Hello,

We supply palletising and welding cells to machine builders, who fit them into their own lines. Operators work right beside them, so we want a six-axis collaborative robot arm. It has to carry 20 kg at a reach of 1,750 mm. We expect to take 2,000 a year and can pay about 18,000 euros each, without the control box.

The builders lift it in with a small hoist, so keep it under 80 kg. It bolts to our pedestal with six M10 screws on a 210 mm circle and sits on two 8 mm pins, 8 mm high, 110 mm either side of the centre and midway between screws. The foot must stay within a 270 mm circle. Grippers need the ISO 9409-1-80-6-M8 face, an eight-pole M8 socket with 24 V at 0.5 A, and force readings up to 200 N and 20 N m.

Base and shoulder should reach 100°/s, the elbow 130°/s and the wrist 180°/s; heavy lifts may be slower. Base and wrist axes should turn at least 300° each way, with nothing outside to snag on cartons. The arm should return to a taught point within 0.2 mm.

Our box gives 48 V, 750 W at most, a serial data line and two stop lines through a 17-pole M23 cable. ISO 10218-1 applies: either stop line alone must take off the drive torque, and the load must stay up without power. Halls run from 0 to 40 °C with dust and hose water, so IP65.

A fitter with hand tools should be able to change a failed axis on site within two hours.

Your works turns, mills, grinds, assembles and tests, and has the usual foundries, forges, moulders, sheet-metal and welding firms, printing bureaus and electronics houses within reach.

# The design

**What the shoulder has to bear**

The payload weighs 20 × 9.81 = 196 N. At 1.75 m it puts 343 N m on the shoulder. With the arm's own weight I estimate 649 N m outstretched, still to be tested. That figure sizes most of the arm.

One arc minute of play at the shoulder moves the tool by 0.5 mm, and the brief allows 0.2 mm. That rules out ordinary planetary gearboxes. I take strain wave gears, which are also short and hollow. Each has a crossed roller bearing that takes the tilting, so the joint needs no second bearing further along.

Belts from motors at the elbow would make the wrist lighter, but changing one wrist axis would then mean opening the forearm. So every axis gets its own complete drive. One size for all six would be simplest to stock. A size 40 gear weighs 4.6 kg against 0.75 kg for a size 20, though, and three of them at the wrist add 11.6 kg at about 1.6 m, or 183 N m. The shoulder would then see 832 N m, over that gear's peak of 738. Six sizes would mean six sets of tools. I settle on three: large for base and shoulder, medium for the elbow, small for the three wrist axes.

The links are 862 and 728.7 mm long, and the wrist adds 159.3, which makes 1,750. The upper arm runs 260 mm beside the base axis, so it can swing past the base.

All gears run at 101 to 1, with an efficiency of about 0.73 in motion:

- Shoulder: 649 N m needed. The motor holds 6.6 × 101 = 667 N m at rest. The gear allows 738 N m at peaks but only 484 as an average over a cycle.
- Base: it lifts nothing, but swings the same mass. The payload alone is 20 × 1.75² = 61 kg m², and reaching 120°/s in a second takes 128 N m. Its bearing also takes the shoulder's 649 N m as tilt.
- Elbow: at worst the tool face is 0.951 m out, so 187 N m. About 10 kg of wrist at 0.8 m adds 80, and bend and tube some 12. That is nearly 280, too close to the 281 that the gear allows on average to pass on estimated masses. It allows 433 at peaks, and the motor holds 394.
- Wrist: at worst the tool face is 0.222 m from the first wrist axis, so 44 N m, plus about 7 for the last joint and flange. The gear allows 64 and 107; the motor holds 91. A full load's centre may lie only some 85 mm beyond the tool face.

Spring-applied brakes sit on the motor shafts, where the gear multiplies them. The large one gives 10 × 101 = 1,010 N m, 1.56 times the hanging load. A second encoder reads the output directly. At 20 bits, one step is 0.01 mm at full reach.

**A joint that comes off at two clamps**

A bolted flange needs a ring of screws, either on ears outside the skin or reached from within. For a fitter on site I prefer a split clamp: two halves and two screws draw the faces together over a 25° cone. There are ten, each under a rubber band that leaves the outside smooth.

The clamp has to survive a brake that grabs, 1,010 N m on the large size. Its M6 screws press the faces together with 61 kN at a mean radius of 68 mm. Bare faces with friction of 0.12 give only 500 N m. A diamond-coated shim, taken at 0.3, gives 1,240. Large and medium clamps get shims. The small ones do without: their faces alone hold 0.12 × 31,000 × 0.0336 = 125 N m, and with the grip of the flanks I estimate 170, against the 111 of their brake. Pins only clock the joint. The halves are forged 42CrMo4, like the output flanges, because aluminium halves would grow off the steel cone as the joint warms.

**Shells at 2,000 arms a year**

Six joint housings per arm make 12,000 a year. Milling them from solid would turn most of each block into chips, which the price won't carry. High-pressure die casting needs steel cores, and these can't be drawn from a hollow 165 mm wide behind a 108 mm port; trapped gas would also blister in the T6 treatment. So the housings and the elbow bend are gravity die cast in A356 round sand cores, with walls of 6.5 mm, or 5.8 on the small size. The drive goes in from the mouth as one cartridge, against a shelf, with twelve screws. The base is cast too, but its hollow opens downwards.

The upper tube is 150 mm across at its waist with a 4 mm wall. Even the full 649 N m gives 649,000 × 75 / 4.89 million = 10 MPa there. Carbon fibre would save mass, but costs more and still needs metal ends. I have the flared shells spun from 6061 and welded to turned collars and end rings. The welds are the tight spot: I estimate 21 to 23 MPa at their roots, against 24 that they endure. Thick end walls keep the rings from dishing and bending those welds. Still, 4 per cent in hand is too little where a crack would drop arm and load beside an operator. Before release both the end walls and the shells at their welds must be made thicker than in the model that follows, since a stiffer shell alone would draw more bending from the rings, and the tubes proved in a fatigue test.

Inside a joint, motor case and rear plate are cast and turned, the output flange is forged with a ground seal track, and the shaft is turned, hardened and ground. An extruded bridge carries the board's heat to the rear plate. Gears, frameless motors, brakes, bearings and seals are bought. Seven moulded lids snap on over the boards and wiring.

**Wires that turn with the arm**

Feeding all motors from the box would take eighteen phase wires through the base, besides the encoders. Instead each joint has its own drive board, and ten wires run from drive to drive: three each for 48 V and 0 V, two stop lines and a data pair. They pass through a guide tube in the middle of each joint and twist along its length, so slip rings aren't needed. The elbow's wires run on loose through the bend.

One stop line is the only supply of brake coils and gate drivers. The other enables the gate supplies and a second switch under each coil. Either one takes off the torque and closes the brakes, while the encoders stay powered.

O-rings seal the clamped faces, lip seals the turning outputs and foam the lids. A membrane in the floor lets warm air out.

Motor current would read gear friction along with the contact force, so a gauged 7075 body sits between the last joint and the tool flange. A board beside it feeds the gripper socket.

Each drive is built on the bench and bolted into its housing. The arm then goes together from the base outward: set on the pins, close the clamp, slide on the band, plug in through the lid opening. Lids come last. Service reverses this at the failed joint's clamps.

**Against the brief**

- 20 kg at 1,750 mm: not yet shown, even for holding and for lifts of seconds. By estimate only 3 per cent is in hand at the shoulder motor, used up once the load's centre is 1.84 m out, and the tool face alone can reach 1.81 m. That motor must be made larger. Missed for work that stays outstretched: the controller must keep the shoulder's average under 484 N m, and the elbow's under 281. Missed too for a full load whose centre stays more than some 85 mm beyond the tool face, because of the wrist gear's 64 N m. Both call for larger gears and motors, and in either case for a larger shoulder motor, which now has too little in hand to hold heavier drives at elbow and wrist, so before release I ask the buyer: how much of a cycle is spent outstretched under full load, and how far beyond the tool face does that load's centre lie? The model that follows still has the present gears and motors.
- Under 80 kg: met by the model as it stands. The budget is 64 kg; with steel clamps I expect nearer 69. Thicker tubes and larger drives must still fit into the 11 kg left.
- Pedestal screws and pins, 270 mm circle: met, with six 10.5 mm holes on 210 mm and pin holes 10 mm deep at 110 mm; the foot is 245 mm across.
- Tool face: met, with six M8 threads on 80 mm. Socket: met, 24 V at 0.6 A; its outputs only sink.
- Force readings: to be tested.
- Speeds: met, at 120, 150 and 210°/s. With 750 W a full outstretched lift manages at most 750 × 0.73 / 649 = 0.84 rad/s, or 48°/s.
- 300° each way: met at the joints, with 360°; how long the wires bear that twist is to be tested. Software must bar poses that fold the arm onto itself.
- Nothing outside: met, apart from the supply cable at the base and the gripper's cable at the tool flange.
- 0.2 mm return: to be tested.
- 48 V, 750 W, M23 cable: power met, shared among the axes: 750 / 48 = 15.6 A, over three pins of 8 A each. One stop line must also supply 1.2 A to brakes and gate drivers; whether the box's can is an open question to the buyer.
- Stop lines: both run to every drive board; that each works alone, and ISO 10218-1 as a whole, are to be tested.
- Load held without power: met by estimate, 1.56 times at the shoulder.
- IP65, and 0 to 40 °C: to be tested, with the clamps' grip and the tube welds first.
- Axis changed within two hours: to be tested.
- 2,000 a year: the casting, spinning and moulding tools suit it.
- 18,000 euros: not costed; the parts list must be priced before release. Three shared joint sizes, cast housings and spun tubes serve it.

design.py (build123d, millimetres) builds the pieces and their assembly, and ends with product, the parts list, where each made piece names the folder of its shop programs. Its other words: bodies: what moves as one, the first standing still; joins: how the copies of a body hold; joints: a tree, each at 0 in the pose drawn; couples: gears, screws, belts and cables; order: each copy with the way it comes from, and how far; show: about six seconds of the product at work; stands: false if it is held, hung or bolted down; mounted: what a wall, door or bench holds; carries: the load of its use; yearly: how many are made in a year; spec: the ratings, loads, sizes and flows of such a product; drives: what moves each axis; tools: tool points with their payload; harnesses: wires and cables with their ends, holds and runs, cut to length. Part 1 of 3:

FILE: design.py
"""Six-axis collaborative arm: 20 kg payload, 1750 mm reach, three joint sizes, ten split clamps."""

from collections import defaultdict
from functools import cache
from math import cos, dist, isclose, radians, sin, sqrt, tan
from types import SimpleNamespace

from build123d import *


# Axes
SHOULDER_HEIGHT = 236.3
UPPER_ARM = 862.0
FOREARM = 728.7
TOOL_REACH = 154.3  # from the crossing of J5 and J6 to the tool face
SHOULDER_ANGLE, ELBOW_ANGLE = 39.5, 74.7
WRIST_ANGLES = (-85.5, -90, -76.5)

# The three joint sizes. A joint's z runs from its output clamp into the housing, its x toward the side port.
SIZES = dict(
    name=("Large", "Medium", "Small"),
    r=(89, 75, 49.5),  # outer radius of the housing
    out=(141.3, 124.3, 89.3),  # crossing of the axes to the output clamp
    side=(118.7, 94, 70),  # crossing of the axes to the side clamp
    heel=(85, 71, 47),  # outer corner of the elbow
    throat=(13, 9, 7),  # inner corner of the elbow
    band=(17, 16, 14),  # width of the black band
    band_t=(2, 2, 1.6),
    wall=(6.5, 6.5, 5.8),
    port_wall=(9, 7, 5),  # end wall of a port
    shelf_d=(144, 119, 77),  # bore of the shelf that the drive is screwed to
    shelf_t=(22, 19, 12),
    cap_t=(2.4, 2.2, 1.6),
    cap_proud=(0.8, 0.8, 0.7),
    cap_bevel=((1.2, 6), (1.2, 5), (1.1, 4)),  # fall and width of the rim that slopes to the housing's skin
    ledge=(6, 5.5, 4),  # seat of the cap's gasket
    tab=(12, 12, 10),  # width of a snap tab
    nose_w=(6, 5, 4),  # width of the peg that it snaps over
    tab_t=(1.6, 1.6, 1.3),  # a tab is strained by about 2 per cent at most
    catch=(1.5, 1.4, 1.1),  # core and moulding together stray by 0.45, 0.45 and 0.35
    peg_h=(4, 4, 3.2),
    lip_d=(145, 120, 78),  # lips of the clamp joint
    lip_t=(2.4, 2.3, 1.8),  # rim of the conical lip
    port_lip=(4.4, 4.1, 3.5),  # a port's lip is flat, and its mate's has the whole wedge
    neck_d=(137, 113, 72),
    pilot_d=(108, 88, 52),
    pin=(6, 5, 4),  # pins that clock a clamp joint; its friction carries the torque
    shim=(0.15, 0.15, 0),  # friction shim between the faces, for which the conical lip's face stands back
    clamp_screw=((6, 20), (5, 16), (4, 12)),  # at 8.5, 5 and 3 N m they close the faces with 61, 43 and 31 kN
    clamp_root=(1, 1, 0.5),  # radius in the corners of the clamp's groove, whose floor clears the lips by as much
    clamp_x=(80, 66.8, 43.4),  # clamp screw from the axis
    clamp_seat=(7, 6, 5.5),  # its head from the split
    clamp_pocket=(12, 10, 8),
    flange_t=(17, 15.5, 13.5),  # output flange
    flange_floor=(2, 0.5, -1),  # floor of its relief
    out_screw=((6, 20), (5, 20), (3, 16)),
    out_seal=((160, 7), (135, 6), (86, 4)),  # outer diameter and width
    seal_lead=(2, 1.8, 1.3),  # rise of the cone that leads its lip onto the track
    gear=(40, 32, 20),  # frame size of the hat-type strain wave gear
    gear_d=(170, 142, 90),
    gear_l=(51, 42, 29),
    gear_pcd=(158, 132, 84),
    gear_screw=((6, 55), (5, 45), (3, 30)),
    keep_screw=((4, 40), (4, 35), (3, 25)),  # holds gear and motor together out of the housing
    race_w=(30, 24.5, 17.5),  # outer ring of the crossed roller bearing
    roller=(8, 7, 4.5),
    rollers=(44, 40, 40),
    brim_t=(4.5, 3.5, 3),  # flexspline's brim
    brim_d=(140, 116, 74),  # pilot inside the brim
    ring_d=(135, 110, 70),  # toothed output ring
    ring_pcd=(122, 100, 62),
    teeth_w=(17, 14, 10),
    bearing=((50, 65), (40, 52), (25, 37)),  # motor shaft bearings
    shaft_bore=(40, 30, 19),
    retainer=((48.9, 3, 0.8), (39, 2.4, 0.65), (24.3, 1.7, 0.55)),  # spiral ring: groove, width and thickness
    shaft_seal=((60, 80, 8), (45, 60, 7), (30, 40, 4)),
    key=((4, 10), (4, 10), (2, 6)),  # DIN 6885 A
    stator_d=(115, 94, 60),
    stack=(40, 30, 18),  # stacked and wound to order
    gap_d=(87, 70, 43),  # stator's bore
    rotor_bore=(72, 57, 33),
    winding=(5.5, 5.5, 3.5),  # height of the end windings
    rim=(2.8, 2.4, 1.8),  # bare rim of the stack
    slots=(24, 24, 18),
    poles=(28, 28, 20),
    case_d=(134, 113, 74),
    case_flange=(8, 8, 5),
    notch=(12, 10, 8),  # way for the motor and brake leads
    plate_t=(7, 6, 5),
    brake_d=(112, 92, 58),
    brake_l=(23, 14, 11),
    brake_pcd=(102, 83, 52.5),
    brake_screw=((4, 30), (3, 20), (2.5, 16)),
    post=((4, 30), (4, 25), (3, 18)),  # board standoffs
    post_pcd=(125, 104, 67),
    board_d=(136, 115, 75),
    peg_d=(3, 3, 1.7),  # holes for the sockets' pegs
    pegs=([(59.3, 8.4), (59.3, -8.4)], [(50.8, 3.85), (50.8, -3.85)], [(-7.8, 30), (-7.8, 25)]),
    terminals=([(-16, 41), (-18, 55), (-2, 34)], [], []),  # for the ring lugs of U, V and W; the smaller motors have plugs
    sink=((27, 9, 50), (18, 8, 44), (12, 6.4, 27)),  # heat bridge: its tip from the axis, leg and width
    guide=((37, 32), (27, 22), (16.5, 13)),  # cable guide tube
    guide_bearing=((35, 44, 5), (25, 32, 4), (15, 21, 4)),  # 6707, 6705 and 6702 carry its far end
    guide_press=(0.07, 0.06, 0.04),  # its interference in the output flange, IT7
    encoder_d=(56, 46, 31),  # output encoder ring
    nut_d=(74, 64, 47),  # collar of the motor encoder ring
    nut_slot=((6, 2.5), (6, 2.5), (5, 1.5)),  # width and depth of its slots
    grommet=((25, 4.5), (18, 3.5), (14, 3.5)),  # hole and bore
)
FLANK = 25  # conical lips, degrees
CLAMP_SPLIT = 2
CLAMP_PLAY = 0.5  # the clamp bears on the flanks only
POCKET_FILLET = 0.5  # round the seat of a clamp screw's head
PILOT_L, SPIGOT_L = 3, 5
PORT_CORD, PORT_CHAMFER = 1.5, 2.1  # an O-ring is squeezed in the corner between spigot and port
SLIP = 0.06  # clearance of pilots, on the diameter
BEARING_FIT = (0.01, 0.01)  # interference on the shaft, k5, and play in the seat, G6
PIN_OUT, PIN_PLAY, PIN_DEPTH = 3, 0.1, 5  # a pin meets its hole 2 after the spigot has entered
SEAL_CONE = 25  # degrees
BOND = 0.05  # glue gap on a diameter
PRESS = 0.1  # interference of the seal ring, IT7
CORE_FILLET = 2
SEAL_RIM, RUN_GAP = 2.5, 0.3  # the seal ring's edge, which turns clear of the band
BEARING_W = 7
SPRING_H = 1.5  # fitted wave spring
SHAFT_NOSE = 2  # beyond the front bearing, for the retaining ring
NUT_PITCH, NUT_L, NUT_SLOTS = 1, 3, 4  # the motor encoder's carrier is the shaft's lock nut
TRACK_W, TRACK_RISE = 4, 0.6  # its magnetic track stands over the collar
BRAKE_GAP, BRAKE_DOGS = 0.2, 6  # stroke of the armature, and the dogs that the disc slides on
SINK_T, SINK_SCREW, SINK_SEAT, SINK_PITCH = 5.5, (2.5, 16), 12, 16  # heat bridge
PAD_T, PAD_FREE = 1.5, 2  # its putty pad; standoff, faced bridge and pad stray by 0.1, 0.05 and 0.2, so it is squeezed by 0.15 to 0.85
BUSH_L = 4  # grip of the bush in the guide tube's mouth
SLIT = 0.3  # bush and grommet are opened here to go round the laid wires
AIR_GAP, WINDING_ROOM = 0.6, 3
BOARD_T = 1.6
TERMINAL, TERMINAL_SCREW, LUG_T = (10, 10, 5), (4, 6), 1  # threaded block for a motor lead's ring lug
TERMINAL_PITCH, TERMINAL_PIN, TERMINAL_HOLE = 4.435, (1.13, 1.13, 2.5), 1.85  # its eight solder pins
READER = (6, 8, 3)  # encoder read head
READER_GAP, READER_ANGLE = 0.8, -90  # the heads read from 0.3 to 1.3, and the parts between stray by 0.4 at most
GEAR_SCREWS, OUT_SCREWS, PINS = 12, 16, 4
POSTS, BRAKE_SCREWS = 4, 3
LEAD_ANGLE = 65  # motor leads on one side of x, brake and thermistor leads on the other
RATIO = 101  # flexspline held, toothed ring as the output
PITCH = {2.5: 0.45, 3: 0.5, 4: 0.7, 5: 0.8, 6: 1, 8: 1.25}
CLEAR = {2.5: 2.9, 3: 3.4, 4: 4.5, 5: 5.5, 6: 6.6}
HEAD = {2.5: 4.5, 3: 5.5, 4: 7, 5: 8.5, 6: 10}  # ISO 4762, class 12.9, all set with threadlocker
HEX_KEY = {2.5: 2, 3: 2.5, 4: 3, 5: 4, 6: 5}
STANDOFF = {2.5: (5, 6), 3: (5.5, 10), 4: (7, 14)}  # across flats, stud

# Blue caps: one egg outline in housing radii, on a plane slanted across the elbow
CAP_SLANT = 40
EGG = [(1.13, 0), (1.0, 0.38), (0.6, 0.66), (0.15, 0.73), (-0.35, 0.63), (-0.68, 0.45), (-0.93, 0.2), (-1.02, 0)]
CAP_RING = 0.27  # fine circle on the joint's axis, in housing radii
CAP_TABS = [(0.52, 0.615, 0.43), (-0.04, 0.665, 0.595)]  # along, across and height of a catch, in housing radii
GASKET_FREE, GASKET_T, GASKET_W = 3, 2, 3.2  # soft closed-cell foam, squeezed by a third with 20 kPa
CAP_PLAY, CAP_DRAFT = 0.7, 0.8
OVERTRAVEL = 1.2  # a lid that is leant on bottoms on its gasket, not on its tabs
PEG_RAMP = 30  # holds three times the gasket's push, and lets go when the lid is prised at its seam

# Grey covers of the base joint and wrist 3
COVER_SLANT, COVER_SEAM = 18, 0.8
COVER_RIM = 2  # outside the gasket's groove
COVERS = {"Large": SimpleNamespace(height=63, rise=6), "Small": SimpleNamespace(height=35, rise=3.5)}
TEE_FLANK, TEE_CROWN = 0.4, 0.02  # blends between barrel and side port, in housing radii

TUBES = dict(
    upper=SimpleNamespace(collar=32, flare_end=137, flare_r=400, waist=75, wall=4),
    forearm=SimpleNamespace(collar=37, flare_end=161, flare_r=570, waist=58.4, wall=3),
)
TUBE_ENDS = ((30, 22), (16, 18))  # end walls of each tube's collar and ring, from the clamp face; a wall that dishes bends the weld beside it
TUBE_FILLET = 4
TUBE_RIM = 2.5  # of the narrow end's ring; its weld is dressed flush
BACKING, BACKING_T = 3, 3  # the lip that centres a shell and backs its weld
BOSS_STEP = 1.5  # from that lip in to the end ring's boss, which stands clear inside the shell
CLIP_H, CLIP_W = 8, 12

# Base: six M10 bolts on 210, two 8 mm pins
BASE_D, BASE_RIM, BASE_TOP, BASE_SWEEP = 245, 17, 74, 220
BOLT_PCD, BOLT_HOLE, BOLTS = 210, 10.5, 6
POCKET_R, POCKET_AT, POCKET_FLOOR = 25, 120, 27
SPOT_D, SPOT_DEPTH = 19, 0.6  # spot face under each bolt's head
VENT_HOLE, VENT_D, VENT_T, VENT_AT = 8, 19, 0.3, (-40, 0)  # membrane on the floor plate
VENT_WAY, VENT_ANGLE = (4, 1.5), -10  # it breathes through a groove across the foot
BASE_PIN, BASE_SLOT, BASE_PIN_AT, BASE_PIN_DEPTH = 8, 13, 110, 10
BASE_ROOM, BASE_CEILING = (87, 84.5), 63
FLOOR_D, FLOOR_DEPTH, FLOOR_T, FLOOR_PLAY = 197, 6, 1.5, 1
FLOOR_PCD, FLOOR_THREAD, FLOOR_GASKET_D = 187, (3, 8), 181
INLET_Z, INLET_FACE, INLET_THREAD = 38, 97, 20  # M23 socket with M20 x 1.5 thread
INLET_FLATS, INLET_SPOT = 25, 38  # its hexagon, and a spot face that takes the 34 mm socket spanner and the 28 mm plug
LED_D, LED_BORE, LED_PCD, LED_LIFT = 171, 147, 159, 0.5
LED_SCREWS, LED_THREAD, LED_WAY, LED_WAY_Z, LED_ANGLE = 3, (2.5, 5), 8, 80, 60
EARTH_AT, EARTH_THREAD = (45, 54), (4, 9)
LIGHT_WALL = 2.2
LIGHT_LAND, SEALANT = 0.8, 0.7  # lands locate the ring at foot and bore; the beads of sealant beside them let it grow on the base

# Tool flange: ISO 9409-1-80-6-M8
TOOL_D, TOOL_PCD, TOOL_SCREWS, TOOL_THREAD = 100, 80, 6, (8, 12)
TOOL_RECESS, TOOL_PIN = (50, 7), (8, 9)
TOOL_FLOOR, TOOL_BORE, TOOL_MOUTH = 21, 78, 93
FLAT_X, FLAT_W, SOCKET_Z = 45.5, 18, 25.5  # flat for the M8 socket, from the face
FLAT_HOLE_AT, FLAT_THREAD = (-3, 12), (4, 4)  # blind tapped hole beside the socket
SPOKES, SPOKE_Z, SPOKE_T, SPOKE_ROOT = 3, -26, 12, 2
WINDOW_D, WINDOW_AT, WINDOW_ANGLE = 10, 20.5, 24
HUB_D, HUB_PCD, HUB_PIN, HUB_SLOT, SLOT_ANGLE = 31, 21, 6, 4, 32
HUB_SCREW, HUB_THREAD, HUB_SCREW_ANGLES = (5, 25), 8.5, (60, 120, 240, 300)
COLLAR_W, CORD, CORD_GROOVE, CORD_ROOM = 8, 2, 3, 1.7  # the sensor's sealing collar and its O-ring
TOOL_BOARD_D, TOOL_POST_PCD, TOOL_POST = 51, 44.6, (2.5, 10)
TOOL_WAY, TOOL_WAY_ANGLES = 12, (45, 180)  # notches for the leads


def stacked(s):
    """Adds the heights of a joint's parts above its output clamp."""
    s.mouth = s.band / 2 + SEAL_RIM
    s.gear_top = s.flange_t + s.gear_l
    s.race_z = s.gear_top - s.brim_t - s.race_w
    s.cam_top = s.flange_t + s.teeth_w + 1
    s.shelf = s.gear_top + s.case_flange
    s.stack_z = s.shelf + 1 + s.winding
    s.winding_top = s.stack_z + s.stack + s.winding
    s.case_top = s.winding_top + WINDING_ROOM
    s.plate_top = s.case_top + s.plate_t
    s.brake_z = s.plate_top - 1
    s.bearing_top = s.brake_z
    s.hub_top = s.bearing_top + s.key[1] + 1.5
    s.counter_top = s.brake_z + 0.12 * s.brake_l
    s.disc_t = 0.2 * s.brake_l
    s.magnet_z = s.brake_z + s.brake_l / 2
    s.relief_z = s.flange_t - BEARING_W - SHAFT_NOSE - 0.8
    s.guide_z = s.flange_floor - 1.5
    s.board_z = s.plate_top + s.post[1]
    s.track_z = s.board_z - READER[2] - READER_GAP
    s.shaft_top = s.track_z - 2.4
    s.tracks = (s.encoder_d / 2 - 3, s.encoder_d / 2 + 4)
    s.cam_bore, s.hub_bore = s.bearing[0] + 2, s.bearing[0]
    s.key_seats = [(s.cam_bore, (s.flange_t + s.cam_top) / 2), (s.hub_bore, (s.bearing_top + s.hub_top) / 2)]
    s.key_depth = 0.6 * s.key[0]
    s.pitch_d = s.gear * 2.54
    s.lip_root = s.lip_t + (s.lip_d - s.neck_d) / 2 * tan(radians(FLANK))
    s.port_chamfer = PORT_CHAMFER - s.shim
    s.rebate = s.cap_t + GASKET_T - s.cap_proud
    s.gear_thread = s.race_z + s.gear_screw[1] - s.shelf + 2
    s.head_sink = s.out_screw[0] + 0.5
    s.tube_bore = s.pilot_d - 10
    s.pin_seat = 2 * s.pin - PIN_OUT + 0.5
    s.track_start = s.band / 2 + s.seal_lead / tan(radians(SEAL_CONE))
    return s


LARGE, MEDIUM, SMALL = (stacked(SimpleNamespace(**{key: row[k] for key, row in SIZES.items()})) for k in range(3))
for size in (LARGE, MEDIUM, SMALL):
    size.cover = COVERS.get(size.name)
UPPER_TUBE, FOREARM_TUBE = TUBES.values()
UPPER_TUBE.ends, UPPER_TUBE.length = (LARGE, MEDIUM), UPPER_ARM - LARGE.side - MEDIUM.side
FOREARM_TUBE.ends, FOREARM_TUBE.length = (MEDIUM, SMALL), FOREARM - MEDIUM.side - SMALL.side
UPPER_TUBE.end_walls, FOREARM_TUBE.end_walls = TUBE_ENDS
BASE_HEIGHT = SHOULDER_HEIGHT - LARGE.out
TOOL_FACE = SMALL.out - TOOL_REACH
CAP_PLANE = Plane.XY.rotated((0, -CAP_SLANT, 0))
UP = (Align.CENTER, Align.CENTER, Align.MIN)
DOWN = (Align.CENTER, Align.CENTER, Align.MAX)


# ---------------------------------------------------------------- sketches and features that pieces share


def polar(r, angle, z=0):
    return (r * cos(radians(angle)), r * sin(radians(angle)), z)


def corners(profile):
    """A closed profile of (r, z); a third number chamfers that corner, and a bare number is the radius of an arc."""
    out = []
    for k, p in enumerate(profile):
        if isinstance(p, tuple) and len(p) == 3:
            for q in (profile[k - 1], profile[(k + 1) % len(profile)]):
                share = p[2] / dist(p[:2], q[:2])
                out.append((p[0] + (q[0] - p[0]) * share, p[1] + (q[1] - p[1]) * share))
        else:
            out.append(p)
    return out


def section(profile):
    """The sketch of such a profile, to be revolved about z."""
    points = corners(profile)
    with BuildSketch(Plane.XZ) as sketch:
        with BuildLine():
            last, radius = points[0], None
            for p in points[1:] + points[:1]:
                if not isinstance(p, tuple):
                    radius = p
                    continue
                RadiusArc(last, p, radius) if radius else Line(last, p)
                last, radius = p, None
        make_face()
    return sketch.sketch


def ring(bore, outer, low, high, edge=0):
    """The section of a plain ring."""
    return section([(d / 2, z, edge) if edge else (d / 2, z) for d, z in ((bore, low), (outer, low), (outer, high), (bore, high))])


def tapped(m, depth):
    """A blind tapped hole below z = 0, drilled three pitches deeper."""
    core, floor = (m - PITCH[m]) / 2, -depth - 3 * PITCH[m]
    with BuildPart() as hole:
        revolve(section([(0, 0), (m / 2, 0), (m / 2, -depth), (core, -depth), (core, floor), (0, floor - 0.36 * core)]), Axis.Z)
    return hole.part


def pin_places(s):
    return [Pos(polar(s.ring_pcd / 2, k * 360 / PINS)) for k in range(PINS)]


def screw_circle(pcd, count):
    return [Pos(polar(pcd / 2, (k + 0.5) * 360 / count)) for k in range(count)]


def v_lip(s):
    """The conical half of a clamp joint, from its face to the edge of the band."""
    lip, neck = s.lip_d / 2, s.neck_d / 2
    return [(lip, s.shim, 0.4), (lip, s.lip_t), (neck, s.lip_root), (neck, s.band / 2)]


def flat_lip(s, at=0):
    """A port's half of a clamp joint, from its face at z = at down to the edge of the band."""
    lip, neck = s.lip_d / 2, s.neck_d / 2
    return [(lip, at, 0.4), (lip, at - s.port_lip), (neck, at - s.port_lip), (neck, at - s.band / 2)]


def pin_sockets(s):
    """The holes below a port's face that the pins slip into."""
    r = (s.pin + PIN_PLAY) / 2
    with BuildPart() as socket:
        revolve(section([(0, 0), (r + 0.3, 0), (r, -0.3), (r, -PIN_DEPTH), (0, -PIN_DEPTH)]), Axis.Z)
    return [place * socket.part for place in pin_places(s)]


def spigot(s):
    """The pilot that stands out of an output flange or a tube's end, from its bore outward."""
    r = (s.pilot_d - SLIP) / 2
    return [(s.tube_bore / 2, -SPIGOT_L, 0.5), (r, -SPIGOT_L, 0.8), (r, s.shim)]


# ---------------------------------------------------------------- skins


def blend(r, heel, throat, start, end, side=-1):
    """A patch of the blend between two crossing cylinders; its radius runs from throat inside to heel outside."""
    half, rows, weights = (end - start) / 2, [], []
    for angle, weight in ((start, 1), (start + half, cos(radians(half))), (end, 1)):
        p, y, _ = polar(r / weight, angle)
        c = (heel + throat) / 2 - (heel - throat) / 2 * p / r
        rows.append([(p, y, side * (p + c)), (p, y, side * p), (p + c, y, side * p)])
        weights.append([weight, weight * sqrt(0.5), weight])
    return Face.make_bezier_surface(rows, weights)


def legs(r, heel, throat, length, reach, side=-1):
    """The barrel along z and the side port along x, each cut off where the blend begins."""
    mid, lean = (heel + throat) / 2, 1 - (heel - throat) / 2 / r
    barrel = Solid.make_cylinder(r, length + 2 * r, Plane((0, 0, side * length), x_dir=(1, 0, 0), z_dir=(0, 0, -side)))
    port = Solid.make_cylinder(r, reach + 2 * r, Plane((reach, 0, 0), x_dir=(0, 0, side), z_dir=(-1, 0, 0)))
    return barrel.split(Plane((0, 0, side * mid), z_dir=(-lean, 0, side))), port.split(Plane((mid, 0, 0), z_dir=(1, 0, -lean * side)))


def elbow_skin(s, length=None, reach=None, under=0):
    """The solid elbow, or the one that lies a given depth under its skin."""
    shape = (s.r - under, s.heel - under, s.throat + under)
    barrel, port = legs(*shape, length or 2 * s.r, reach or 2 * s.r)
    faces = [*barrel.faces().filter_by(GeomType.CYLINDER), *port.faces().filter_by(GeomType.CYLINDER)]
    faces += [*barrel.faces().filter_by(Axis.Z), *port.faces().filter_by(Axis.X)]
    return Solid(Shell(faces + [blend(*shape, angle, angle + 120) for angle in (0, 120, 240)]))


def tee_skin(s, length=None, reach=None, under=0):
    """A barrel that runs on past its blended side port, before the top is cut at a slant."""
    r, flank, length, reach, top, faces = s.r - under, TEE_FLANK * s.r, length or 2 * s.r, reach or 2 * s.r, 1.5 * s.r + under, []
    for side, throat, end in ((-1, s.throat + under, length), (1, TEE_CROWN * s.r + under, top)):
        shape = (r, 2 * flank - throat, throat)
        barrel, port = legs(*shape, end, reach, side)
        faces += barrel.split(Plane.YZ).faces().filter_by(GeomType.CYLINDER)
        faces += port.split(Plane((0, 0, 0), z_dir=(0, 0, side))).faces().filter_by(GeomType.CYLINDER)
        faces += [*barrel.faces().filter_by(Axis.Z), blend(*shape, -90, 0, side), blend(*shape, 0, 90, side)]
    faces += port.faces().filter_by(Axis.X)
    faces += Solid.make_cylinder(r, length + top, Plane((0, 0, -length), x_dir=(0, 1, 0)), 180).faces().filter_by(GeomType.CYLINDER)
    for y in (-r, r):
        arcs = [Edge.make_tangent_arc((flank, y, 0), (-1, 0, 0), (0, y, z)) for z in (-flank, flank)]
        faces.append(Face(Wire([Edge.make_line((0, y, -flank), (0, y, flank)), *arcs])))
    return Solid(Shell(faces))


def egg_outline(s, inset, z):
    points = [Vector(s.r * a, s.r * b) for a, b in EGG + [(a, -b) for a, b in EGG[-2:0:-1]]]
    outline = Edge.make_spline(points, periodic=True)
    return Wire([Edge.make_spline([p + Vector(0, 0, inset).cross(outline.tangent_at(p)) + Vector(0, 0, z) for p in points], periodic=True)])


def egg(s, inset=0, low=0.2, high=1.4):
    """A prism on the cap's outline, square to the cap's plane; low and high are in housing radii."""
    return Solid.extrude(CAP_PLANE * Face(egg_outline(s, inset, low * s.r)), CAP_PLANE.z_dir * (high - low) * s.r)


def cover_plane(s):
    return Plane((0, 0, s.cover.height), x_dir=(cos(radians(COVER_SLANT)), 0, sin(radians(COVER_SLANT))), z_dir=(-sin(radians(COVER_SLANT)), 0, cos(radians(COVER_SLANT))))


def oval(s, inset, z):
    """The barrel's slanted section, z above the cover's plane."""
    with BuildSketch(Plane.XY.offset(z)) as sketch:
        Ellipse(s.r / cos(radians(COVER_SLANT)) - inset, s.r - inset)
    return sketch.sketch


def side_port(s):
    return Plane((s.side, 0, 0), x_dir=(0, 0, 1), z_dir=(1, 0, 0)).location


def lower_port(s):
    return Plane((0, 0, -s.side), x_dir=(1, 0, 0), z_dir=(0, 0, -1)).location


def cap_catches(s):
    """Where the four tabs catch, on the cap's plane: y points outward from a tab's face, z = 0 is the peg's underside."""
    return [Pos(a * s.r, way * (b * s.r - s.ledge), h * s.r - s.peg_h) * Rot(0, 0, 90 - 90 * way) for a, b, h in CAP_TABS for way in (1, -1)]


def cover_catches(s):
    x, y, _ = polar(s.r - s.wall, 55)
    return [Pos(a * x - 2, way * (y - s.tab / 2 - 3), -s.peg_h - 6) * Rot(0, 0, 90 - 90 * way) for a in (1, -1) for way in (1, -1)]


def peg(s, length):
    """The cast nose that a tab snaps over."""
    ramp = s.catch * tan(radians(PEG_RAMP))
    with BuildPart() as nose:
        with BuildSketch(Plane.YZ):
            Polygon((0, 0), (length, 0), (length, s.peg_h), (0, s.peg_h), (-s.catch, ramp + 0.6), (-s.catch, ramp), align=None)
        extrude(amount=s.nose_w / 2, both=True)
    return nose.part


def tab_window(s, length=4):
    """The window in a tab, tapered for its slide."""
    with BuildPart() as window:
        with BuildSketch(Plane((0, -s.tab_t - 0.6, (s.peg_h + OVERTRAVEL) / 2), x_dir=(1, 0, 0), z_dir=(0, 1, 0))):
            Rectangle(s.nose_w + 0.8, s.peg_h + OVERTRAVEL)
        extrude(amount=length, taper=-1)
    return window.part


def tab(s, height):
    """A drafted blade with a lead-in at its tip, without its window."""
    lean, tip = height * tan(radians(0.6)), -2.6
    with BuildPart() as blade:
        with BuildSketch(Plane.YZ):
            Polygon((0, -0.5), (lean, height), (-s.tab_t - lean, height), (-s.tab_t + 0.05, tip), (-s.tab_t + 1.15, tip), align=None)
        extrude(amount=s.tab, both=True)
        with BuildSketch(Plane.XZ):
            Polygon((s.tab / 2, tip), (s.tab / 2 + 2 * lean, height), (-s.tab / 2 - 2 * lean, height), (-s.tab / 2, tip), align=None)
        extrude(amount=s.tab, both=True, mode=Mode.INTERSECT)
    return blade.part


def housing_room(s, skin, bend=False):
    """The cored hollow, from the shelf or the second port to the side port's end wall."""
    with BuildPart() as room:
        add(skin(s, under=s.wall))
        end = s.side - s.band / 2 - s.port_wall
        split(bisect_by=Plane.YZ.offset(end), keep=Keep.BOTTOM)
        split(bisect_by=Plane.XY.offset(-end if bend else s.shelf - s.out - s.r))
        fillet([edge for face in room.faces().filter_by(GeomType.PLANE) if abs(face.normal_at().Y) < 0.5 for edge in face.edges()], CORE_FILLET)
        if not bend:
            top = s.shelf + s.shelf_t - s.out
            revolve(section([(0, -3 * s.r), (2 * s.r, -3 * s.r), (2 * s.r, -0.8 * s.r), (s.r - 2, -0.8 * s.r, 2), (s.r - 2, top, 2), (0, top)]), Axis.Z, mode=Mode.SUBTRACT)
    return room.part


def pegs(s, skin):
    plane, places, length = (CAP_PLANE, cap_catches(s), 0.17 * s.r) if skin is elbow_skin else (cover_plane(s), cover_catches(s), 0.4 * s.r)
    with BuildPart() as noses:
        with Locations(*[plane.location * place for place in places]):
            add(peg(s, length + 4))
        add(skin(s, under=s.wall - 1.2), mode=Mode.INTERSECT)
    return noses.part


def cap_seat(s):
    """The rebate for cap and gasket, and the opening inside its ledge."""
    with BuildPart() as seat:
        add(egg(s, -CAP_PLAY))
        add(elbow_skin(s, under=s.rebate), mode=Mode.SUBTRACT)
        add(egg(s, s.ledge, low=0.22, high=1.3))
    return seat.part


def port_stub(s):
    with BuildPart() as stub:
        revolve(section([(0, 0), *flat_lip(s), (0, -s.band / 2)]), Axis.Z)
    return stub.part


def port_bores(s):
    """A port's pilot bore, H7, and its pin holes."""
    r, deep = s.pilot_d / 2, -s.band / 2 - s.port_wall - 1
    with BuildPart() as bores:
        revolve(section([(0, 0), (r + s.port_chamfer, 0), (r, -s.port_chamfer), (r, deep), (0, deep)]), Axis.Z)
        add(pin_sockets(s))
    return bores.part


def barrel_bore(s):
    """The gear's seat, H7, and the way through the shelf, from the mouth inward."""
    r, mouth, shelf = (s.gear_d + SLIP) / 2, s.mouth - s.out, s.shelf - s.out
    return [(r + 0.8, mouth), (r, mouth + 0.8), (r, shelf), (s.shelf_d / 2 + 0.5, shelf), (s.shelf_d / 2, shelf + 0.5), (s.shelf_d / 2, shelf + s.shelf_t + 1)]


# ---------------------------------------------------------------- housings, caps and covers


def joint_housing(s, skin):
    with BuildPart() as housing:
        add(skin(s, s.out - s.mouth, s.side - s.band / 2))
        with Locations(side_port(s)):
            add(port_stub(s))
        add(housing_room(s, skin), mode=Mode.SUBTRACT)
        if skin is elbow_skin:
            add(cap_seat(s), mode=Mode.SUBTRACT)
        else:
            split(bisect_by=cover_plane(s), keep=Keep.BOTTOM)
        add(pegs(s, skin))
        bore = barrel_bore(s)
        revolve(section([(0, bore[0][1]), *bore, (0, bore[-1][1])]), Axis.Z, mode=Mode.SUBTRACT)
        with Locations(side_port(s)):
            add(port_bores(s), mode=Mode.SUBTRACT)
        with Locations(Pos(0, 0, s.shelf - s.out) * Rot(180, 0, 0)):
            with Locations(*screw_circle(s.gear_pcd, GEAR_SCREWS)):
                add(tapped(s.gear_screw[0], s.gear_thread), mode=Mode.SUBTRACT)
    return housing.part


def make_capped_housing(s):
    """Shoulder, elbow, wrist 1 and wrist 2."""
    return joint_housing(s, elbow_skin)


def make_covered_housing(s):
    """Base joint and wrist 3."""
    return joint_housing(s, tee_skin)


def make_elbow_bend(s=MEDIUM):
    with BuildPart() as bend:
        add(elbow_skin(s, s.side - s.band / 2, s.side - s.band / 2))
        with Locations(side_port(s), lower_port(s)):
            add(port_stub(s))
        add(housing_room(s, elbow_skin, bend=True), mode=Mode.SUBTRACT)
        add(cap_seat(s), mode=Mode.SUBTRACT)
        add(pegs(s, elbow_skin))
        with Locations(side_port(s), lower_port(s)):
            add(port_bores(s), mode=Mode.SUBTRACT)
    return bend.part


def cap_skin(s, under):
    """The elbow's skin at a depth, as seen from the cap's plane."""
    return CAP_PLANE.to_local_coords(elbow_skin(s, under=under))


def cap_ring(s):
    """The fine circular groove round the joint's axis."""
    top = CAP_PLANE.to_local_coords(Vector(0, 0, s.r))
    with BuildPart() as groove:
        with BuildSketch():
            with Locations((top.X, 0)):
                for width, mode in ((0.4, Mode.ADD), (-0.4, Mode.SUBTRACT)):
                    Ellipse(CAP_RING * s.r * cos(radians(CAP_SLANT)) + width, CAP_RING * s.r + width, mode=mode)
        extrude(amount=1.2 * s.r)
        add(cap_skin(s, 0.2 - s.cap_proud), mode=Mode.SUBTRACT)
    return groove.part


def cap_tabs(s):
    with BuildPart() as tabs:
        with Locations(*cap_catches(s)):
            add(tab(s, 0.4 * s.r))
        add(cap_skin(s, s.cap_t / 2 - s.cap_proud), mode=Mode.INTERSECT)
    return tabs.part


def make_cap(s):
    with BuildPart() as cap:
        add(cap_skin(s, -s.cap_proud))
        add(Solid.make_loft([egg_outline(s, (h - 0.3) * s.r * tan(radians(CAP_DRAFT)), h * s.r) for h in (0.2, 1.4)], ruled=True), mode=Mode.INTERSECT)
        skirt = cap.faces().filter_by(GeomType.BSPLINE)[0]
        chamfer(skirt.edges().filter_by(lambda edge: edge.bounding_box().min.Z > 0.21 * s.r), *s.cap_bevel, reference=skirt)
        add(cap_skin(s, s.cap_t - s.cap_proud), mode=Mode.SUBTRACT)
        add(cap_ring(s), mode=Mode.SUBTRACT)
        add(cap_tabs(s))
        with Locations(*cap_catches(s)):
            add(tab_window(s), mode=Mode.SUBTRACT)
    return cap.part


def make_cap_gasket(s):
    with BuildPart() as gasket:  # a strip of even width; drawn between two outlines of the cap
        add(cap_skin(s, s.rebate - GASKET_T))
        add(CAP_PLANE.to_local_coords(egg(s, 0.5)), mode=Mode.INTERSECT)
        add(CAP_PLANE.to_local_coords(egg(s, 0.5 + GASKET_W, low=0.1)), mode=Mode.SUBTRACT)
        add(cap_skin(s, s.rebate - GASKET_T + GASKET_FREE), mode=Mode.SUBTRACT)
    return gasket.part


def cover_crown(s):
    with BuildPart() as crown:
        loft([oval(s, 0, COVER_SEAM), oval(s, 0.03, GASKET_T), oval(s, s.cover.rise, COVER_SEAM + s.cover.rise)], ruled=True)
    return crown.part


def cover_body(s):
    """The cover without the windows in its tabs: a chamfered lid with the gasket's groove and a locating lip."""
    ceiling, lip = COVER_SEAM + s.cover.rise - s.cap_t, s.wall + 1.2
    with BuildPart() as lid:
        add(cover_crown(s))
        loft([oval(s, COVER_RIM - 0.3, COVER_SEAM), oval(s, COVER_RIM, GASKET_T)], mode=Mode.SUBTRACT)
        loft([oval(s, lip + 0.3, -1.5), oval(s, lip, GASKET_T)])
        loft([oval(s, lip + 1.5, -1.5), oval(s, lip + 1.8, ceiling)], mode=Mode.SUBTRACT)
        for place in cover_catches(s):
            with Locations(place):
                add(tab(s, ceiling + 0.5 - place.position.Z))
    return lid.part


def make_cover(s):
    with BuildPart() as cover:
        add(cover_body(s))
        with Locations(*cover_catches(s)):
            add(tab_window(s), mode=Mode.SUBTRACT)
    return cover.part


def make_cover_gasket(s):
    with BuildPart() as gasket:
        extrude(oval(s, COVER_RIM, 0), GASKET_FREE)
        extrude(oval(s, COVER_RIM + GASKET_W, 0), GASKET_FREE, mode=Mode.SUBTRACT)
    return gasket.part


# ---------------------------------------------------------------- tubes and clamps


def tube_line(t, under=0):
    """The shell's outline from the collar to the narrow end, or the line at a depth under it."""
    big, small = t.ends
    return [(big.r - under, t.collar), t.flare_r, (t.waist - under, t.flare_end), (small.r - under, t.length - small.band / 2 - TUBE_RIM)]


def tube_seat(t, s):
    """The radius that a shell's mouth is bored to."""
    return s.r - t.wall + 0.4


def tube_profile(t):
    wide, _, waist, narrow = tube_line(t, t.wall)
    mouth, tail, deep = *[tube_seat(t, s) for s in t.ends], BACKING + 0.3
    flare = Edge.make_line((0, wide[1] + deep), (mouth, wide[1] + deep)).find_intersection_points(flare_arc(t))[0]
    return [*tube_line(t), (tail, narrow[1]), (tail, narrow[1] - deep), (narrow[0], narrow[1] - deep), waist, -t.flare_r, (flare.X, flare.Y), (mouth, flare.Y), (mouth, wide[1])]


def flare_arc(t):
    """The inside of the flare, with r along x and z along y."""
    wide, radius, waist, _ = tube_line(t, t.wall)
    with BuildLine(mode=Mode.PRIVATE) as flare:
        RadiusArc(wide, waist, radius)
    return flare.edge()


def make_tube(t):
    with BuildPart() as tube:
        revolve(section(tube_profile(t)), Axis.Z)
    return tube.part


def tube_end_profile(t, s):
    """The collar at the wide end, or the ring at the narrow one, from its clamp face."""
    seat, bore = tube_seat(t, s) - SLIP / 2, s.tube_bore / 2
    seam, wall = (t.collar, t.end_walls[0]) if s is t.ends[0] else (s.band / 2 + TUBE_RIM, t.end_walls[1])
    top, inner, boss = seam + BACKING, seat - BACKING_T, seat - BOSS_STEP
    inside = [(inner, top, 0.4), (inner, wall + TUBE_FILLET), TUBE_FILLET, (inner - TUBE_FILLET, wall)] if s is t.ends[0] else [(boss, top), (boss, wall, 1)]
    return [*spigot(s), *v_lip(s), (s.r, s.band / 2, 0.4), (s.r, seam), (seat, seam), (seat, top, 0.5), *inside, (bore, wall, 1)]


def make_tube_end(t, s):
    with BuildPart() as end:
        revolve(section(tube_end_profile(t, s)), Axis.Z)
        with Locations(*pin_places(s)):
            Cylinder(s.pin / 2, s.pin_seat, align=UP, mode=Mode.SUBTRACT)
    return end.part


def clamp_profile(s):
    bore, floor, half, outer = s.neck_d / 2 + CLAMP_PLAY, s.lip_d / 2 + s.clamp_root, s.band / 2 - 1, s.r - s.band_t
    slope = tan(radians(FLANK))
    return [(outer, half, 0.4), (bore, half, 0.4), (bore, s.lip_root - CLAMP_PLAY * slope), (floor, s.lip_t - s.clamp_root * slope), (floor, -s.port_lip),
            (bore, -s.port_lip), (bore, -half, 0.4), (outer, -half, 0.4)]


def head_pocket(s):
    with BuildPart() as pocket:
        with BuildSketch(Plane.XZ.offset(-s.clamp_seat)):
            SlotCenterPoint((s.r, 0), (s.clamp_x, 0), s.clamp_pocket)
        extrude(amount=-s.r)
        fillet(pocket.edges().group_by(Axis.Y)[0], POCKET_FILLET)
    return pocket.part


def make_clamp_half(s):
    """Both halves are alike: a screw passes one end and is tapped into the other."""
    m, length = s.clamp_screw
    with BuildPart() as half:
        revolve(section(clamp_profile(s)), Axis.Z, 180)
        fillet([edge for edge in half.edges().filter_by(GeomType.CIRCLE) if isclose(edge.radius, s.lip_d / 2 + s.clamp_root)], s.clamp_root)
        split(bisect_by=Plane.ZX.offset(CLAMP_SPLIT / 2))
        with Locations(Pos(s.clamp_x, s.clamp_seat) * Rot(-90, 0, 0)):
            Cylinder(CLEAR[m] / 2, s.r, mode=Mode.SUBTRACT)
        add(head_pocket(s), mode=Mode.SUBTRACT)
        with Locations(Pos(-s.clamp_x, CLAMP_SPLIT / 2) * Rot(90, 0, 0)):
            add(tapped(m, length - s.clamp_seat + 1), mode=Mode.SUBTRACT)
    return half.part


def band_profile(s):
    bore, half = s.r - s.band_t, s.band / 2
    upper = [(s.r, half, 0.4), (bore - 0.8, half), (bore - 0.8, half - 0.9), (bore, half - 1)]
    return upper + [(p[0], -p[1], *p[2:]) for p in upper[::-1]]


def make_band(s):
    with BuildPart() as band:
        revolve(section(band_profile(s)), Axis.Z)
    return band.part


# ---------------------------------------------------------------- made parts of a joint


def output_flange_profile(s):
    """The front bearing floats in it, against the wave spring."""
    floor, top, outer = s.flange_t - BEARING_W - SPRING_H, s.flange_t + PILOT_L, (s.bearing[1] + BEARING_FIT[1]) / 2
    bore, pilot, track = (s.guide[0] + 1) / 2, (s.ring_d + SLIP) / 2, s.lip_d / 2
    return [*spigot(s), *v_lip(s), (track - s.seal_lead, s.band / 2), (track, s.track_start), (track, top, 0.4), (pilot, top, 0.5), (pilot, s.flange_t),
            (s.pitch_d / 2 + 1, s.flange_t), (s.pitch_d / 2, s.flange_t - 0.5), (outer, s.flange_t - 0.5, 0.6), (outer, floor), (outer - 2.8, floor),
            (outer - 2.8, s.relief_z), (bore, s.relief_z), (bore, s.flange_floor, 0.4), (s.tube_bore / 2, s.flange_floor, 1)]


def make_output_flange(s):
    m = s.out_screw[0]
    with BuildPart() as flange:
        revolve(section(output_flange_profile(s)), Axis.Z)
        with Locations(*screw_circle(s.ring_pcd, OUT_SCREWS)):
            Cylinder(HEAD[m] / 2 + 0.25, s.head_sink, align=UP, mode=Mode.SUBTRACT)
            Cylinder(CLEAR[m] / 2, s.flange_t, align=UP, mode=Mode.SUBTRACT)
        with Locations(*pin_places(s)):
            Cylinder(s.pin / 2, s.pin_seat, align=UP, mode=Mode.SUBTRACT)
    return flange.part


def seal_ring_profile(s):
    low, seat, fit = s.band / 2, s.out_seal[0] / 2, (s.gear_d + SLIP + PRESS) / 2
    top = low + s.out_seal[1] + 3
    return [(s.lip_d / 2 + 1, low + RUN_GAP), (s.r, low + RUN_GAP, 0.3), (s.r, s.mouth - 0.8), (s.r - 0.8, s.mouth - 0.8), (s.r - 0.8, s.mouth), (fit, s.mouth), (fit, top, 0.5),
            (seat, top, 0.5), (seat, low + 1.5), (s.lip_d / 2 + 1, low + 1.5)]


def make_seal_ring(s):
    with BuildPart() as carrier:
        revolve(section(seal_ring_profile(s)), Axis.Z)
    return carrier.part


def motor_case_profile(s):
    nose, pilot, flange, seat = s.gear_top - 1.5, (s.brim_d - SLIP) / 2, s.gear_d / 2 - 0.2, (s.stator_d + BOND) / 2
    shaft, seal, width = s.shaft_seal
    step = s.stator_d / 2 - s.rim + 0.8
    return [(seal / 2, nose, 0.5), (pilot, nose, 0.4), (pilot, s.gear_top), (flange, s.gear_top, 0.4), (flange, s.shelf, 0.8), (s.case_d / 2, s.shelf), (s.case_d / 2, s.case_top, 0.4),
            (seat, s.case_top, 0.5), (seat, s.stack_z), (step, s.stack_z), (step, s.shelf), (shaft / 2 + 1.5, s.shelf), (shaft / 2 + 1.5, nose + width), (seal / 2, nose + width)]


def lead_notch(s, angle, start):
    """A round-ended notch from a radius outward."""
    with BuildSketch() as sketch:
        with Locations(Rot(0, 0, angle) * Pos(start + 20, 0)):
            SlotOverall(40, s.notch)
    return sketch.sketch


def make_motor_case(s):
    with BuildPart() as case:
        revolve(section(motor_case_profile(s)), Axis.Z)
        with Locations((0, 0, s.shelf)):
            with Locations(*screw_circle(s.gear_pcd, GEAR_SCREWS)):
                Cylinder(CLEAR[s.gear_screw[0]] / 2, 20, align=DOWN, mode=Mode.SUBTRACT)
            with PolarLocations(s.gear_pcd / 2, 2):
                Cylinder(s.keep_screw[0] / 2, 20, align=DOWN, mode=Mode.SUBTRACT)
        with Locations((0, 0, s.case_top)):
            with Locations(*screw_circle(s.post_pcd, POSTS)):
                add(tapped(s.post[0], 2 * s.post[0] + 2), mode=Mode.SUBTRACT)
        for angle in (LEAD_ANGLE, -LEAD_ANGLE):
            extrude(Pos(0, 0, s.winding_top - 3) * lead_notch(s, angle, s.stator_d / 2 - s.notch), 20, mode=Mode.SUBTRACT)
    return case.part


def rear_plate_profile(s):
    """The rear bearing locates the shaft both ways: it is shut in between this lip and the brake's counter plate."""
    seat, floor, pilot, recess = (s.bearing[1] + BEARING_FIT[1]) / 2, s.bearing_top - BEARING_W, (s.stator_d - SLIP) / 2, s.brake_d / 2 + 0.05
    return [(seat - 1.8, floor - 2, 0.4), (seat + 3, floor - 2, 0.4), (seat + 3, s.case_top - 2), (pilot, s.case_top - 2, 0.4), (pilot, s.case_top), (s.case_d / 2, s.case_top, 0.4),
            (s.case_d / 2, s.plate_top, 0.4), (recess, s.plate_top, 0.3), (recess, s.brake_z), (seat, s.brake_z, 0.4), (seat, floor), (seat - 1.8, floor)]


def sink_screws(s):
    return [Pos(-(s.brake_d + 1 + s.sink[1]) / 2, way * SINK_PITCH / 2) for way in (1, -1)]


def make_rear_plate(s):
    with BuildPart() as plate:
        revolve(section(rear_plate_profile(s)), Axis.Z)
        with Locations((0, 0, s.plate_top)):
            with Locations(*screw_circle(s.post_pcd, POSTS)):
                Hole(CLEAR[s.post[0]] / 2)
            with PolarLocations(s.brake_pcd / 2, BRAKE_SCREWS):
                Hole(s.brake_screw[0] / 2)
            with Locations(*sink_screws(s)):
                Hole(SINK_SCREW[0] / 2)
        for angle in (LEAD_ANGLE, -LEAD_ANGLE):
            extrude(Pos(0, 0, s.case_top - 2) * lead_notch(s, angle, s.stator_d / 2 - s.rim - 3), 20, mode=Mode.SUBTRACT)
    return plate.part


def heat_bridge_profile(s):
    """A leg beside the brake, a shelf over it, and a tongue over the encoder rings."""
    tip, leg, _ = s.sink
    inner, rings, top, tongue = s.brake_d / 2 + 0.5, s.nut_d / 2 + 1, s.board_z - PAD_T, s.track_z + READER_GAP
    return [(-inner - leg, s.plate_top), (-inner, s.plate_top), (-inner, top - SINK_T), (-rings, top - SINK_T), (-rings, tongue), (-tip, tongue), (-tip, top), (-inner - leg, top)]


def make_heat_bridge(s):
    """Leads the power stage's heat from the board to the rear plate, the motor case and so the housing. Foot and pad face are milled, to 0.05 on its height."""
    m = SINK_SCREW[0]
    with BuildPart() as bridge:
        extrude(section(heat_bridge_profile(s)), s.sink[2] / 2, both=True)
        with Locations(*[Pos(0, 0, s.plate_top + SINK_SEAT) * place for place in sink_screws(s)]):
            Cylinder(HEAD[m] / 2 + 0.15, s.post[1], align=UP, mode=Mode.SUBTRACT)
            Hole(CLEAR[m] / 2)
    return bridge.part

def motor_shaft_profile(s):
    journal, cam, seal, rotor, hub, bore = (s.bearing[0] + BEARING_FIT[0]) / 2, (s.cam_bore - 0.03) / 2, s.shaft_seal[0] / 2, (s.rotor_bore - BOND) / 2, (s.hub_bore - 0.03) / 2, s.shaft_bore / 2
    front, collar, back = s.flange_t - BEARING_W, s.stack_z - 0.5, s.bearing_top - BEARING_W
    nose, groove, land = front - SHAFT_NOSE, s.retainer[0] / 2, front - s.retainer[2] - 0.1
    seat, floor = (s.guide_bearing[1] + BEARING_FIT[1]) / 2, s.shaft_top - s.guide_bearing[2] - 1
    return [(bore, nose, 0.4), (journal, nose, 0.3), (journal, land), (groove, land), (groove, front), (journal, front), (journal, s.flange_t),
            (cam, s.flange_t, 0.3), (cam, s.cam_top), (seal, s.cam_top, 0.8), (seal, collar - 3),
            (rotor + 2, collar - 3, 0.3), (rotor + 2, collar, 0.3), (rotor, collar), (rotor, back - 3, 0.5), (journal + 1.5, back - 3), (journal + 1.5, back), (journal, back),
            (journal, s.bearing_top - 0.6), (hub, s.bearing_top - 0.1), (hub, s.shaft_top, 0.5), (seat, s.shaft_top, 0.3), (seat, floor), (bore, floor)]


def key_places(s):
    """The floors of the two keyseats: the wave generator's, then the brake's."""
    return [Plane((d / 2 - s.key_depth, 0, z), x_dir=(0, 0, 1), z_dir=(1, 0, 0)) for d, z in s.key_seats]


def make_motor_shaft(s):
    with BuildPart() as shaft:
        revolve(section(motor_shaft_profile(s)), Axis.Z)
        with BuildSketch(*key_places(s)):
            SlotOverall(s.key[1], s.key[0])
        extrude(amount=s.key[0], mode=Mode.SUBTRACT)
    return shaft.part


def guide_tube_profile(s):
    outer, bore, seat = s.guide[0] / 2, s.guide[1] / 2, (s.guide[0] + 1 + s.guide_press) / 2
    journal, shoulder = (s.guide_bearing[0] + BEARING_FIT[0]) / 2, s.shaft_top - s.guide_bearing[2]
    return [(bore, s.guide_z, 1), (seat + 1.5, s.guide_z, 0.3), (seat + 1.5, s.flange_floor), (seat, s.flange_floor), (seat, s.relief_z - 0.5), (outer, s.relief_z + 0.5),
            (outer, shoulder), (journal, shoulder), (journal, s.track_z, 0.3), (bore, s.track_z, 0.3)]


def make_guide_tube(s):
    """Turns with the output: it shields the wires from the motor shaft and carries the output encoder's ring."""
    with BuildPart() as tube:
        revolve(section(guide_tube_profile(s)), Axis.Z)
    return tube.part


def drive_board_outline(s):
    with BuildSketch() as outline:
        Circle(s.board_d / 2)
        Circle(s.grommet[0] / 2, mode=Mode.SUBTRACT)
        with Locations(*screw_circle(s.post_pcd, POSTS)):
            Circle(s.post[0] / 2 + 0.15, mode=Mode.SUBTRACT)
        for angle in (LEAD_ANGLE, -LEAD_ANGLE):
            add(lead_notch(s, angle, s.brake_d / 2), mode=Mode.SUBTRACT)
    return outline.sketch


def terminal_pins():
    return [Pos(a * TERMINAL_PITCH, b * TERMINAL_PITCH) for a in (-1, 0, 1) for b in (-1, 0, 1) if a or b]


def make_drive_board(s):
    with BuildPart() as board:
        extrude(drive_board_outline(s), BOARD_T)
        with Locations(*s.pegs):
            Hole(s.peg_d / 2)
        for place in s.terminals:
            with Locations(place):
                Hole(TERMINAL_SCREW[0] / 2 + 0.15)
                with Locations(*terminal_pins()):
                    Hole(TERMINAL_HOLE / 2)
    return board.part


# ---------------------------------------------------------------- base and tool flange


def base_profile(s=LARGE):
    edge = BASE_HEIGHT - s.band / 2
    return [(FLOOR_D / 2, 0, 0.5), (BASE_D / 2, 0, 1), (BASE_D / 2, BASE_RIM), BASE_SWEEP, (s.r, BASE_TOP), (s.lip_d / 2, BASE_TOP), (s.lip_d / 2, edge),
            *flat_lip(s, BASE_HEIGHT)[::-1], (s.pilot_d / 2, BASE_HEIGHT, s.port_chamfer), (s.pilot_d / 2, BASE_CEILING), (BASE_ROOM[1], BASE_CEILING, 4),
            (BASE_ROOM[0], FLOOR_DEPTH + GASKET_T), (FLOOR_GASKET_D / 2, FLOOR_DEPTH + GASKET_T), (FLOOR_GASKET_D / 2, FLOOR_DEPTH), (FLOOR_D / 2, FLOOR_DEPTH)]


INLET = Pos(INLET_FACE, 0, INLET_Z) * Rot(0, 90, 0)


def make_base(s=LARGE):
    with BuildPart() as base:
        revolve(section(base_profile()), Axis.Z)
        with Locations((0, 0, POCKET_FLOOR)):
            with Locations(*screw_circle(2 * POCKET_AT, BOLTS)):
                Cylinder(POCKET_R, BASE_TOP, align=UP, mode=Mode.SUBTRACT)
            with Locations(*screw_circle(BOLT_PCD, BOLTS)):
                CounterBoreHole(BOLT_HOLE / 2, SPOT_D / 2, SPOT_DEPTH)
        with BuildSketch():
            with Locations((BASE_PIN_AT, 0)):
                Circle(BASE_PIN / 2)
            with Locations((-BASE_PIN_AT, 0)):
                SlotOverall(BASE_SLOT, BASE_PIN)
        extrude(amount=BASE_PIN_DEPTH, mode=Mode.SUBTRACT)
        with Locations(Rot(0, 0, VENT_ANGLE)):
            Box(BASE_D, *VENT_WAY, align=(Align.MIN, Align.CENTER, Align.MIN), mode=Mode.SUBTRACT)
        with Locations((0, 0, BASE_HEIGHT)):
            add(pin_sockets(s), mode=Mode.SUBTRACT)
        with Locations(Pos(0, 0, FLOOR_DEPTH) * Rot(180, 0, 0)):
            with PolarLocations(FLOOR_PCD / 2, BOLTS):
                add(tapped(*FLOOR_THREAD), mode=Mode.SUBTRACT)
        with Locations(Pos(*EARTH_AT, BASE_CEILING) * Rot(180, 0, 0)):
            add(tapped(*EARTH_THREAD), mode=Mode.SUBTRACT)
        with Locations((0, 0, BASE_TOP)):
            with PolarLocations(LED_PCD / 2, LED_SCREWS):
                add(tapped(*LED_THREAD), mode=Mode.SUBTRACT)
        with Locations(INLET):
            Cylinder(INLET_SPOT / 2, 30, align=UP, mode=Mode.SUBTRACT)
            Cylinder(INLET_THREAD / 2, 30, mode=Mode.SUBTRACT)
        with Locations(Rot(0, 0, LED_ANGLE) * Pos(0, 0, LED_WAY_Z) * Rot(0, 90, 0)):
            Cylinder(LED_WAY / 2, s.r, align=UP, mode=Mode.SUBTRACT)
    return base.part


def make_floor_plate():
    with BuildPart() as plate:
        with BuildSketch():
            Circle((FLOOR_D - FLOOR_PLAY) / 2)
            with PolarLocations(FLOOR_PCD / 2, BOLTS):
                Circle(CLEAR[3] / 2, mode=Mode.SUBTRACT)
            with Locations(VENT_AT):
                Circle(VENT_HOLE / 2, mode=Mode.SUBTRACT)
        extrude(amount=FLOOR_T)
    return plate.part


def make_floor_gasket():
    with BuildPart() as gasket:
        revolve(ring(FLOOR_GASKET_D - 2 * GASKET_W, FLOOR_GASKET_D, 0, GASKET_FREE), Axis.Z)
    return gasket.part


def light_ring_profile(s=LARGE):
    top, bore = BASE_HEIGHT - s.band / 2 - BASE_TOP, s.lip_d / 2 + 0.15
    ceiling, groove, foot = top - LIGHT_WALL, s.lip_d / 2 + SEALANT, s.r - LIGHT_LAND
    return [(s.r, 0), (s.r - 0.2, top), (groove + 0.1, top), (groove, ceiling + LIGHT_LAND), (bore + 0.05, ceiling + LIGHT_LAND), (bore, ceiling),
            (s.r - LIGHT_WALL - 0.2, ceiling, 0.6), (s.r - LIGHT_WALL, SEALANT), (foot - 0.05, SEALANT), (foot, 0)]


def make_light_ring():
    with BuildPart() as diffuser:
        revolve(section(light_ring_profile()), Axis.Z)
    return diffuser.part


def make_led_board():
    with BuildPart() as board:
        with BuildSketch():
            Circle(LED_D / 2)
            Circle(LED_BORE / 2, mode=Mode.SUBTRACT)
            with PolarLocations(LED_PCD / 2, LED_SCREWS):
                Circle(1.35, mode=Mode.SUBTRACT)
        extrude(amount=BOARD_T)
    return board.part


def sensor_body_profile(s=SMALL):
    edge, collar, front, groove = -s.band / 2, TOOL_MOUTH / 2 - 0.4, SPOKE_Z - SPOKE_T, TOOL_MOUTH / 2 - CORD_ROOM
    near, far, hub = edge - (COLLAR_W - CORD_GROOVE) / 2, edge - (COLLAR_W + CORD_GROOVE) / 2, HUB_D / 2 - SLIP
    return [(0, SPOKE_Z), (s.pilot_d / 2, SPOKE_Z), (s.pilot_d / 2, 0, s.port_chamfer), *flat_lip(s), (collar, edge), (collar, near), (groove, near), (groove, far),
            (collar, far), (collar, edge - COLLAR_W, 0.5), (s.neck_d / 2 - 3, edge - COLLAR_W), (s.neck_d / 2 - 3, front, 0.5),
            (hub + SPOKE_ROOT, front), -SPOKE_ROOT, (hub, front - SPOKE_ROOT), (hub, TOOL_FACE + TOOL_FLOOR - 1, 0.4), (0, TOOL_FACE + TOOL_FLOOR - 1)]


SPOKE_ANGLES = [60 + k * 360 / SPOKES for k in range(SPOKES)]


def make_sensor_body(s=SMALL):
    """Ring, three gauged spokes and the hub that carries the tool flange. The wrist's rated 64 N m gives 130 MPa at their roots; the alloy endures 160."""
    with BuildPart() as sensor:
        revolve(section(sensor_body_profile()), Axis.Z)
        with BuildSketch(Plane.XY.offset(SPOKE_Z)):
            for angle in SPOKE_ANGLES:
                with Locations(polar(WINDOW_AT, angle - WINDOW_ANGLE), polar(WINDOW_AT, angle + WINDOW_ANGLE)):
                    Circle(WINDOW_D / 2)
                SlotArc(Edge.make_circle((HUB_D + HUB_SLOT) / 2, start_angle=angle + 180 / SPOKES - SLOT_ANGLE, end_angle=angle + 180 / SPOKES + SLOT_ANGLE), HUB_SLOT)
        extrude(amount=-SPOKE_T - SPOKE_ROOT, mode=Mode.SUBTRACT)
        add(pin_sockets(s), mode=Mode.SUBTRACT)
        with Locations(*[polar(HUB_PCD / 2, angle, SPOKE_Z) for angle in HUB_SCREW_ANGLES]):
            Hole(CLEAR[HUB_SCREW[0]] / 2)
        with Locations((0, 0, TOOL_FACE + TOOL_FLOOR - 1)):
            with PolarLocations(HUB_PCD / 2, 2):
                Cylinder(HUB_PIN / 2, HUB_PIN + 1.5, align=UP, mode=Mode.SUBTRACT)
        with Locations((0, 0, SPOKE_Z)):
            with PolarLocations(TOOL_POST_PCD / 2, SPOKES):
                Cylinder(TOOL_POST[0] / 2, SPOKE_T, align=DOWN, mode=Mode.SUBTRACT)
    return sensor.part


def tool_flange_profile(s=SMALL):
    edge, floor, recess = -s.band / 2 - 0.2, TOOL_FACE + TOOL_FLOOR, TOOL_FACE + TOOL_RECESS[1]
    step = edge - COLLAR_W - 0.3  # clear of the collar, so that all load goes through the spokes
    return [(0, recess), (TOOL_RECESS[0] / 2, recess), (TOOL_RECESS[0] / 2, TOOL_FACE, 0.8), (TOOL_D / 2, TOOL_FACE, 1.5), (TOOL_D / 2, edge, 0.5), (TOOL_MOUTH / 2, edge, 0.8),
            (TOOL_MOUTH / 2, step), (TOOL_BORE / 2, step, 0.5), (TOOL_BORE / 2, floor), (HUB_D / 2, floor, 0.3), (HUB_D / 2, floor - 1), (0, floor - 1)]


TOOL_SOCKET = Pos(FLAT_X, 0, TOOL_FACE + SOCKET_Z) * Rot(0, 90, 0)


def make_tool_flange():
    with BuildPart() as flange:
        revolve(section(tool_flange_profile()), Axis.Z)
        with Locations(Pos(0, 0, TOOL_FACE) * Rot(180, 0, 0)):  # ISO 9409-1-80-6-M8
            with Locations(*screw_circle(TOOL_PCD, TOOL_SCREWS)):
                add(tapped(*TOOL_THREAD), mode=Mode.SUBTRACT)
            with Locations((TOOL_PCD / 2, 0)):
                Cylinder(TOOL_PIN[0] / 2, TOOL_PIN[1], align=DOWN, mode=Mode.SUBTRACT)
        with Locations((0, 0, TOOL_FACE + TOOL_FLOOR - 1)):
            with Locations(*[polar(HUB_PCD / 2, angle) for angle in HUB_SCREW_ANGLES]):
                add(tapped(HUB_SCREW[0], HUB_THREAD), mode=Mode.SUBTRACT)
            with PolarLocations(HUB_PCD / 2, 2):
                Cylinder(HUB_PIN / 2, HUB_PIN + 1.5, align=DOWN, mode=Mode.SUBTRACT)
        with Locations(TOOL_SOCKET):
            Box(FLAT_W, TOOL_D, 10, align=UP, mode=Mode.SUBTRACT)
            Cylinder(4, 20, mode=Mode.SUBTRACT)  # M8 x 1
            with Locations(FLAT_HOLE_AT):
                add(tapped(*FLAT_THREAD), mode=Mode.SUBTRACT)
    return flange.part


def tool_board_ways():
    return [Rot(0, 0, angle) * Pos(TOOL_BOARD_D / 2, 0) for angle in TOOL_WAY_ANGLES]


def make_tool_board():
    with BuildPart() as board:
        with BuildSketch():
            Circle(TOOL_BOARD_D / 2)
            with PolarLocations(TOOL_POST_PCD / 2, SPOKES):
                Circle(1.35, mode=Mode.SUBTRACT)
            with Locations(*tool_board_ways()):
                Circle(TOOL_WAY / 2, mode=Mode.SUBTRACT)
        extrude(amount=BOARD_T)
    return board.part


# ---------------------------------------------------------------- bought parts


def raceway(s):
    r, z, half = s.ring_d / 2 + 0.25, s.race_z + s.race_w / 2, s.roller * sqrt(0.5) + 0.25
    return section([(r - half, z), (r, z - half), (r + half, z), (r, z + half)])


def gear_holes(s):
    with BuildSketch() as holes:
        with Locations(*screw_circle(s.gear_pcd, GEAR_SCREWS)):
            Circle(CLEAR[s.gear_screw[0]] / 2)
        with PolarLocations(s.gear_pcd / 2, 2):
            Circle(CLEAR[s.keep_screw[0]] / 2)
    return holes.sketch


def make_gear_outer_ring(s):
    with BuildPart() as outer:
        revolve(ring(s.ring_d + 1, s.gear_d - 0.03, s.race_z, s.race_z + s.race_w, 0.3), Axis.Z)
        revolve(raceway(s), Axis.Z, mode=Mode.SUBTRACT)
        extrude(gear_holes(s), s.gear_top, mode=Mode.SUBTRACT)
    return outer.part


def make_gear_rollers(s):
    r, z = s.ring_d / 2 + 0.25, s.race_z + s.race_w / 2
    with BuildPart() as rollers:
        revolve(ring(2 * r - 1.2, 2 * r + 1.2, z - 0.6, z + 0.6), Axis.Z)
        with Locations(*[Rot(0, 0, (k + 0.5) * 360 / s.rollers) * Pos(r, 0, z) * Rot(0, 45 if k % 2 else -45, 0) for k in range(s.rollers)]):
            Cylinder(s.roller / 2, s.roller - 0.1)
    return rollers.part
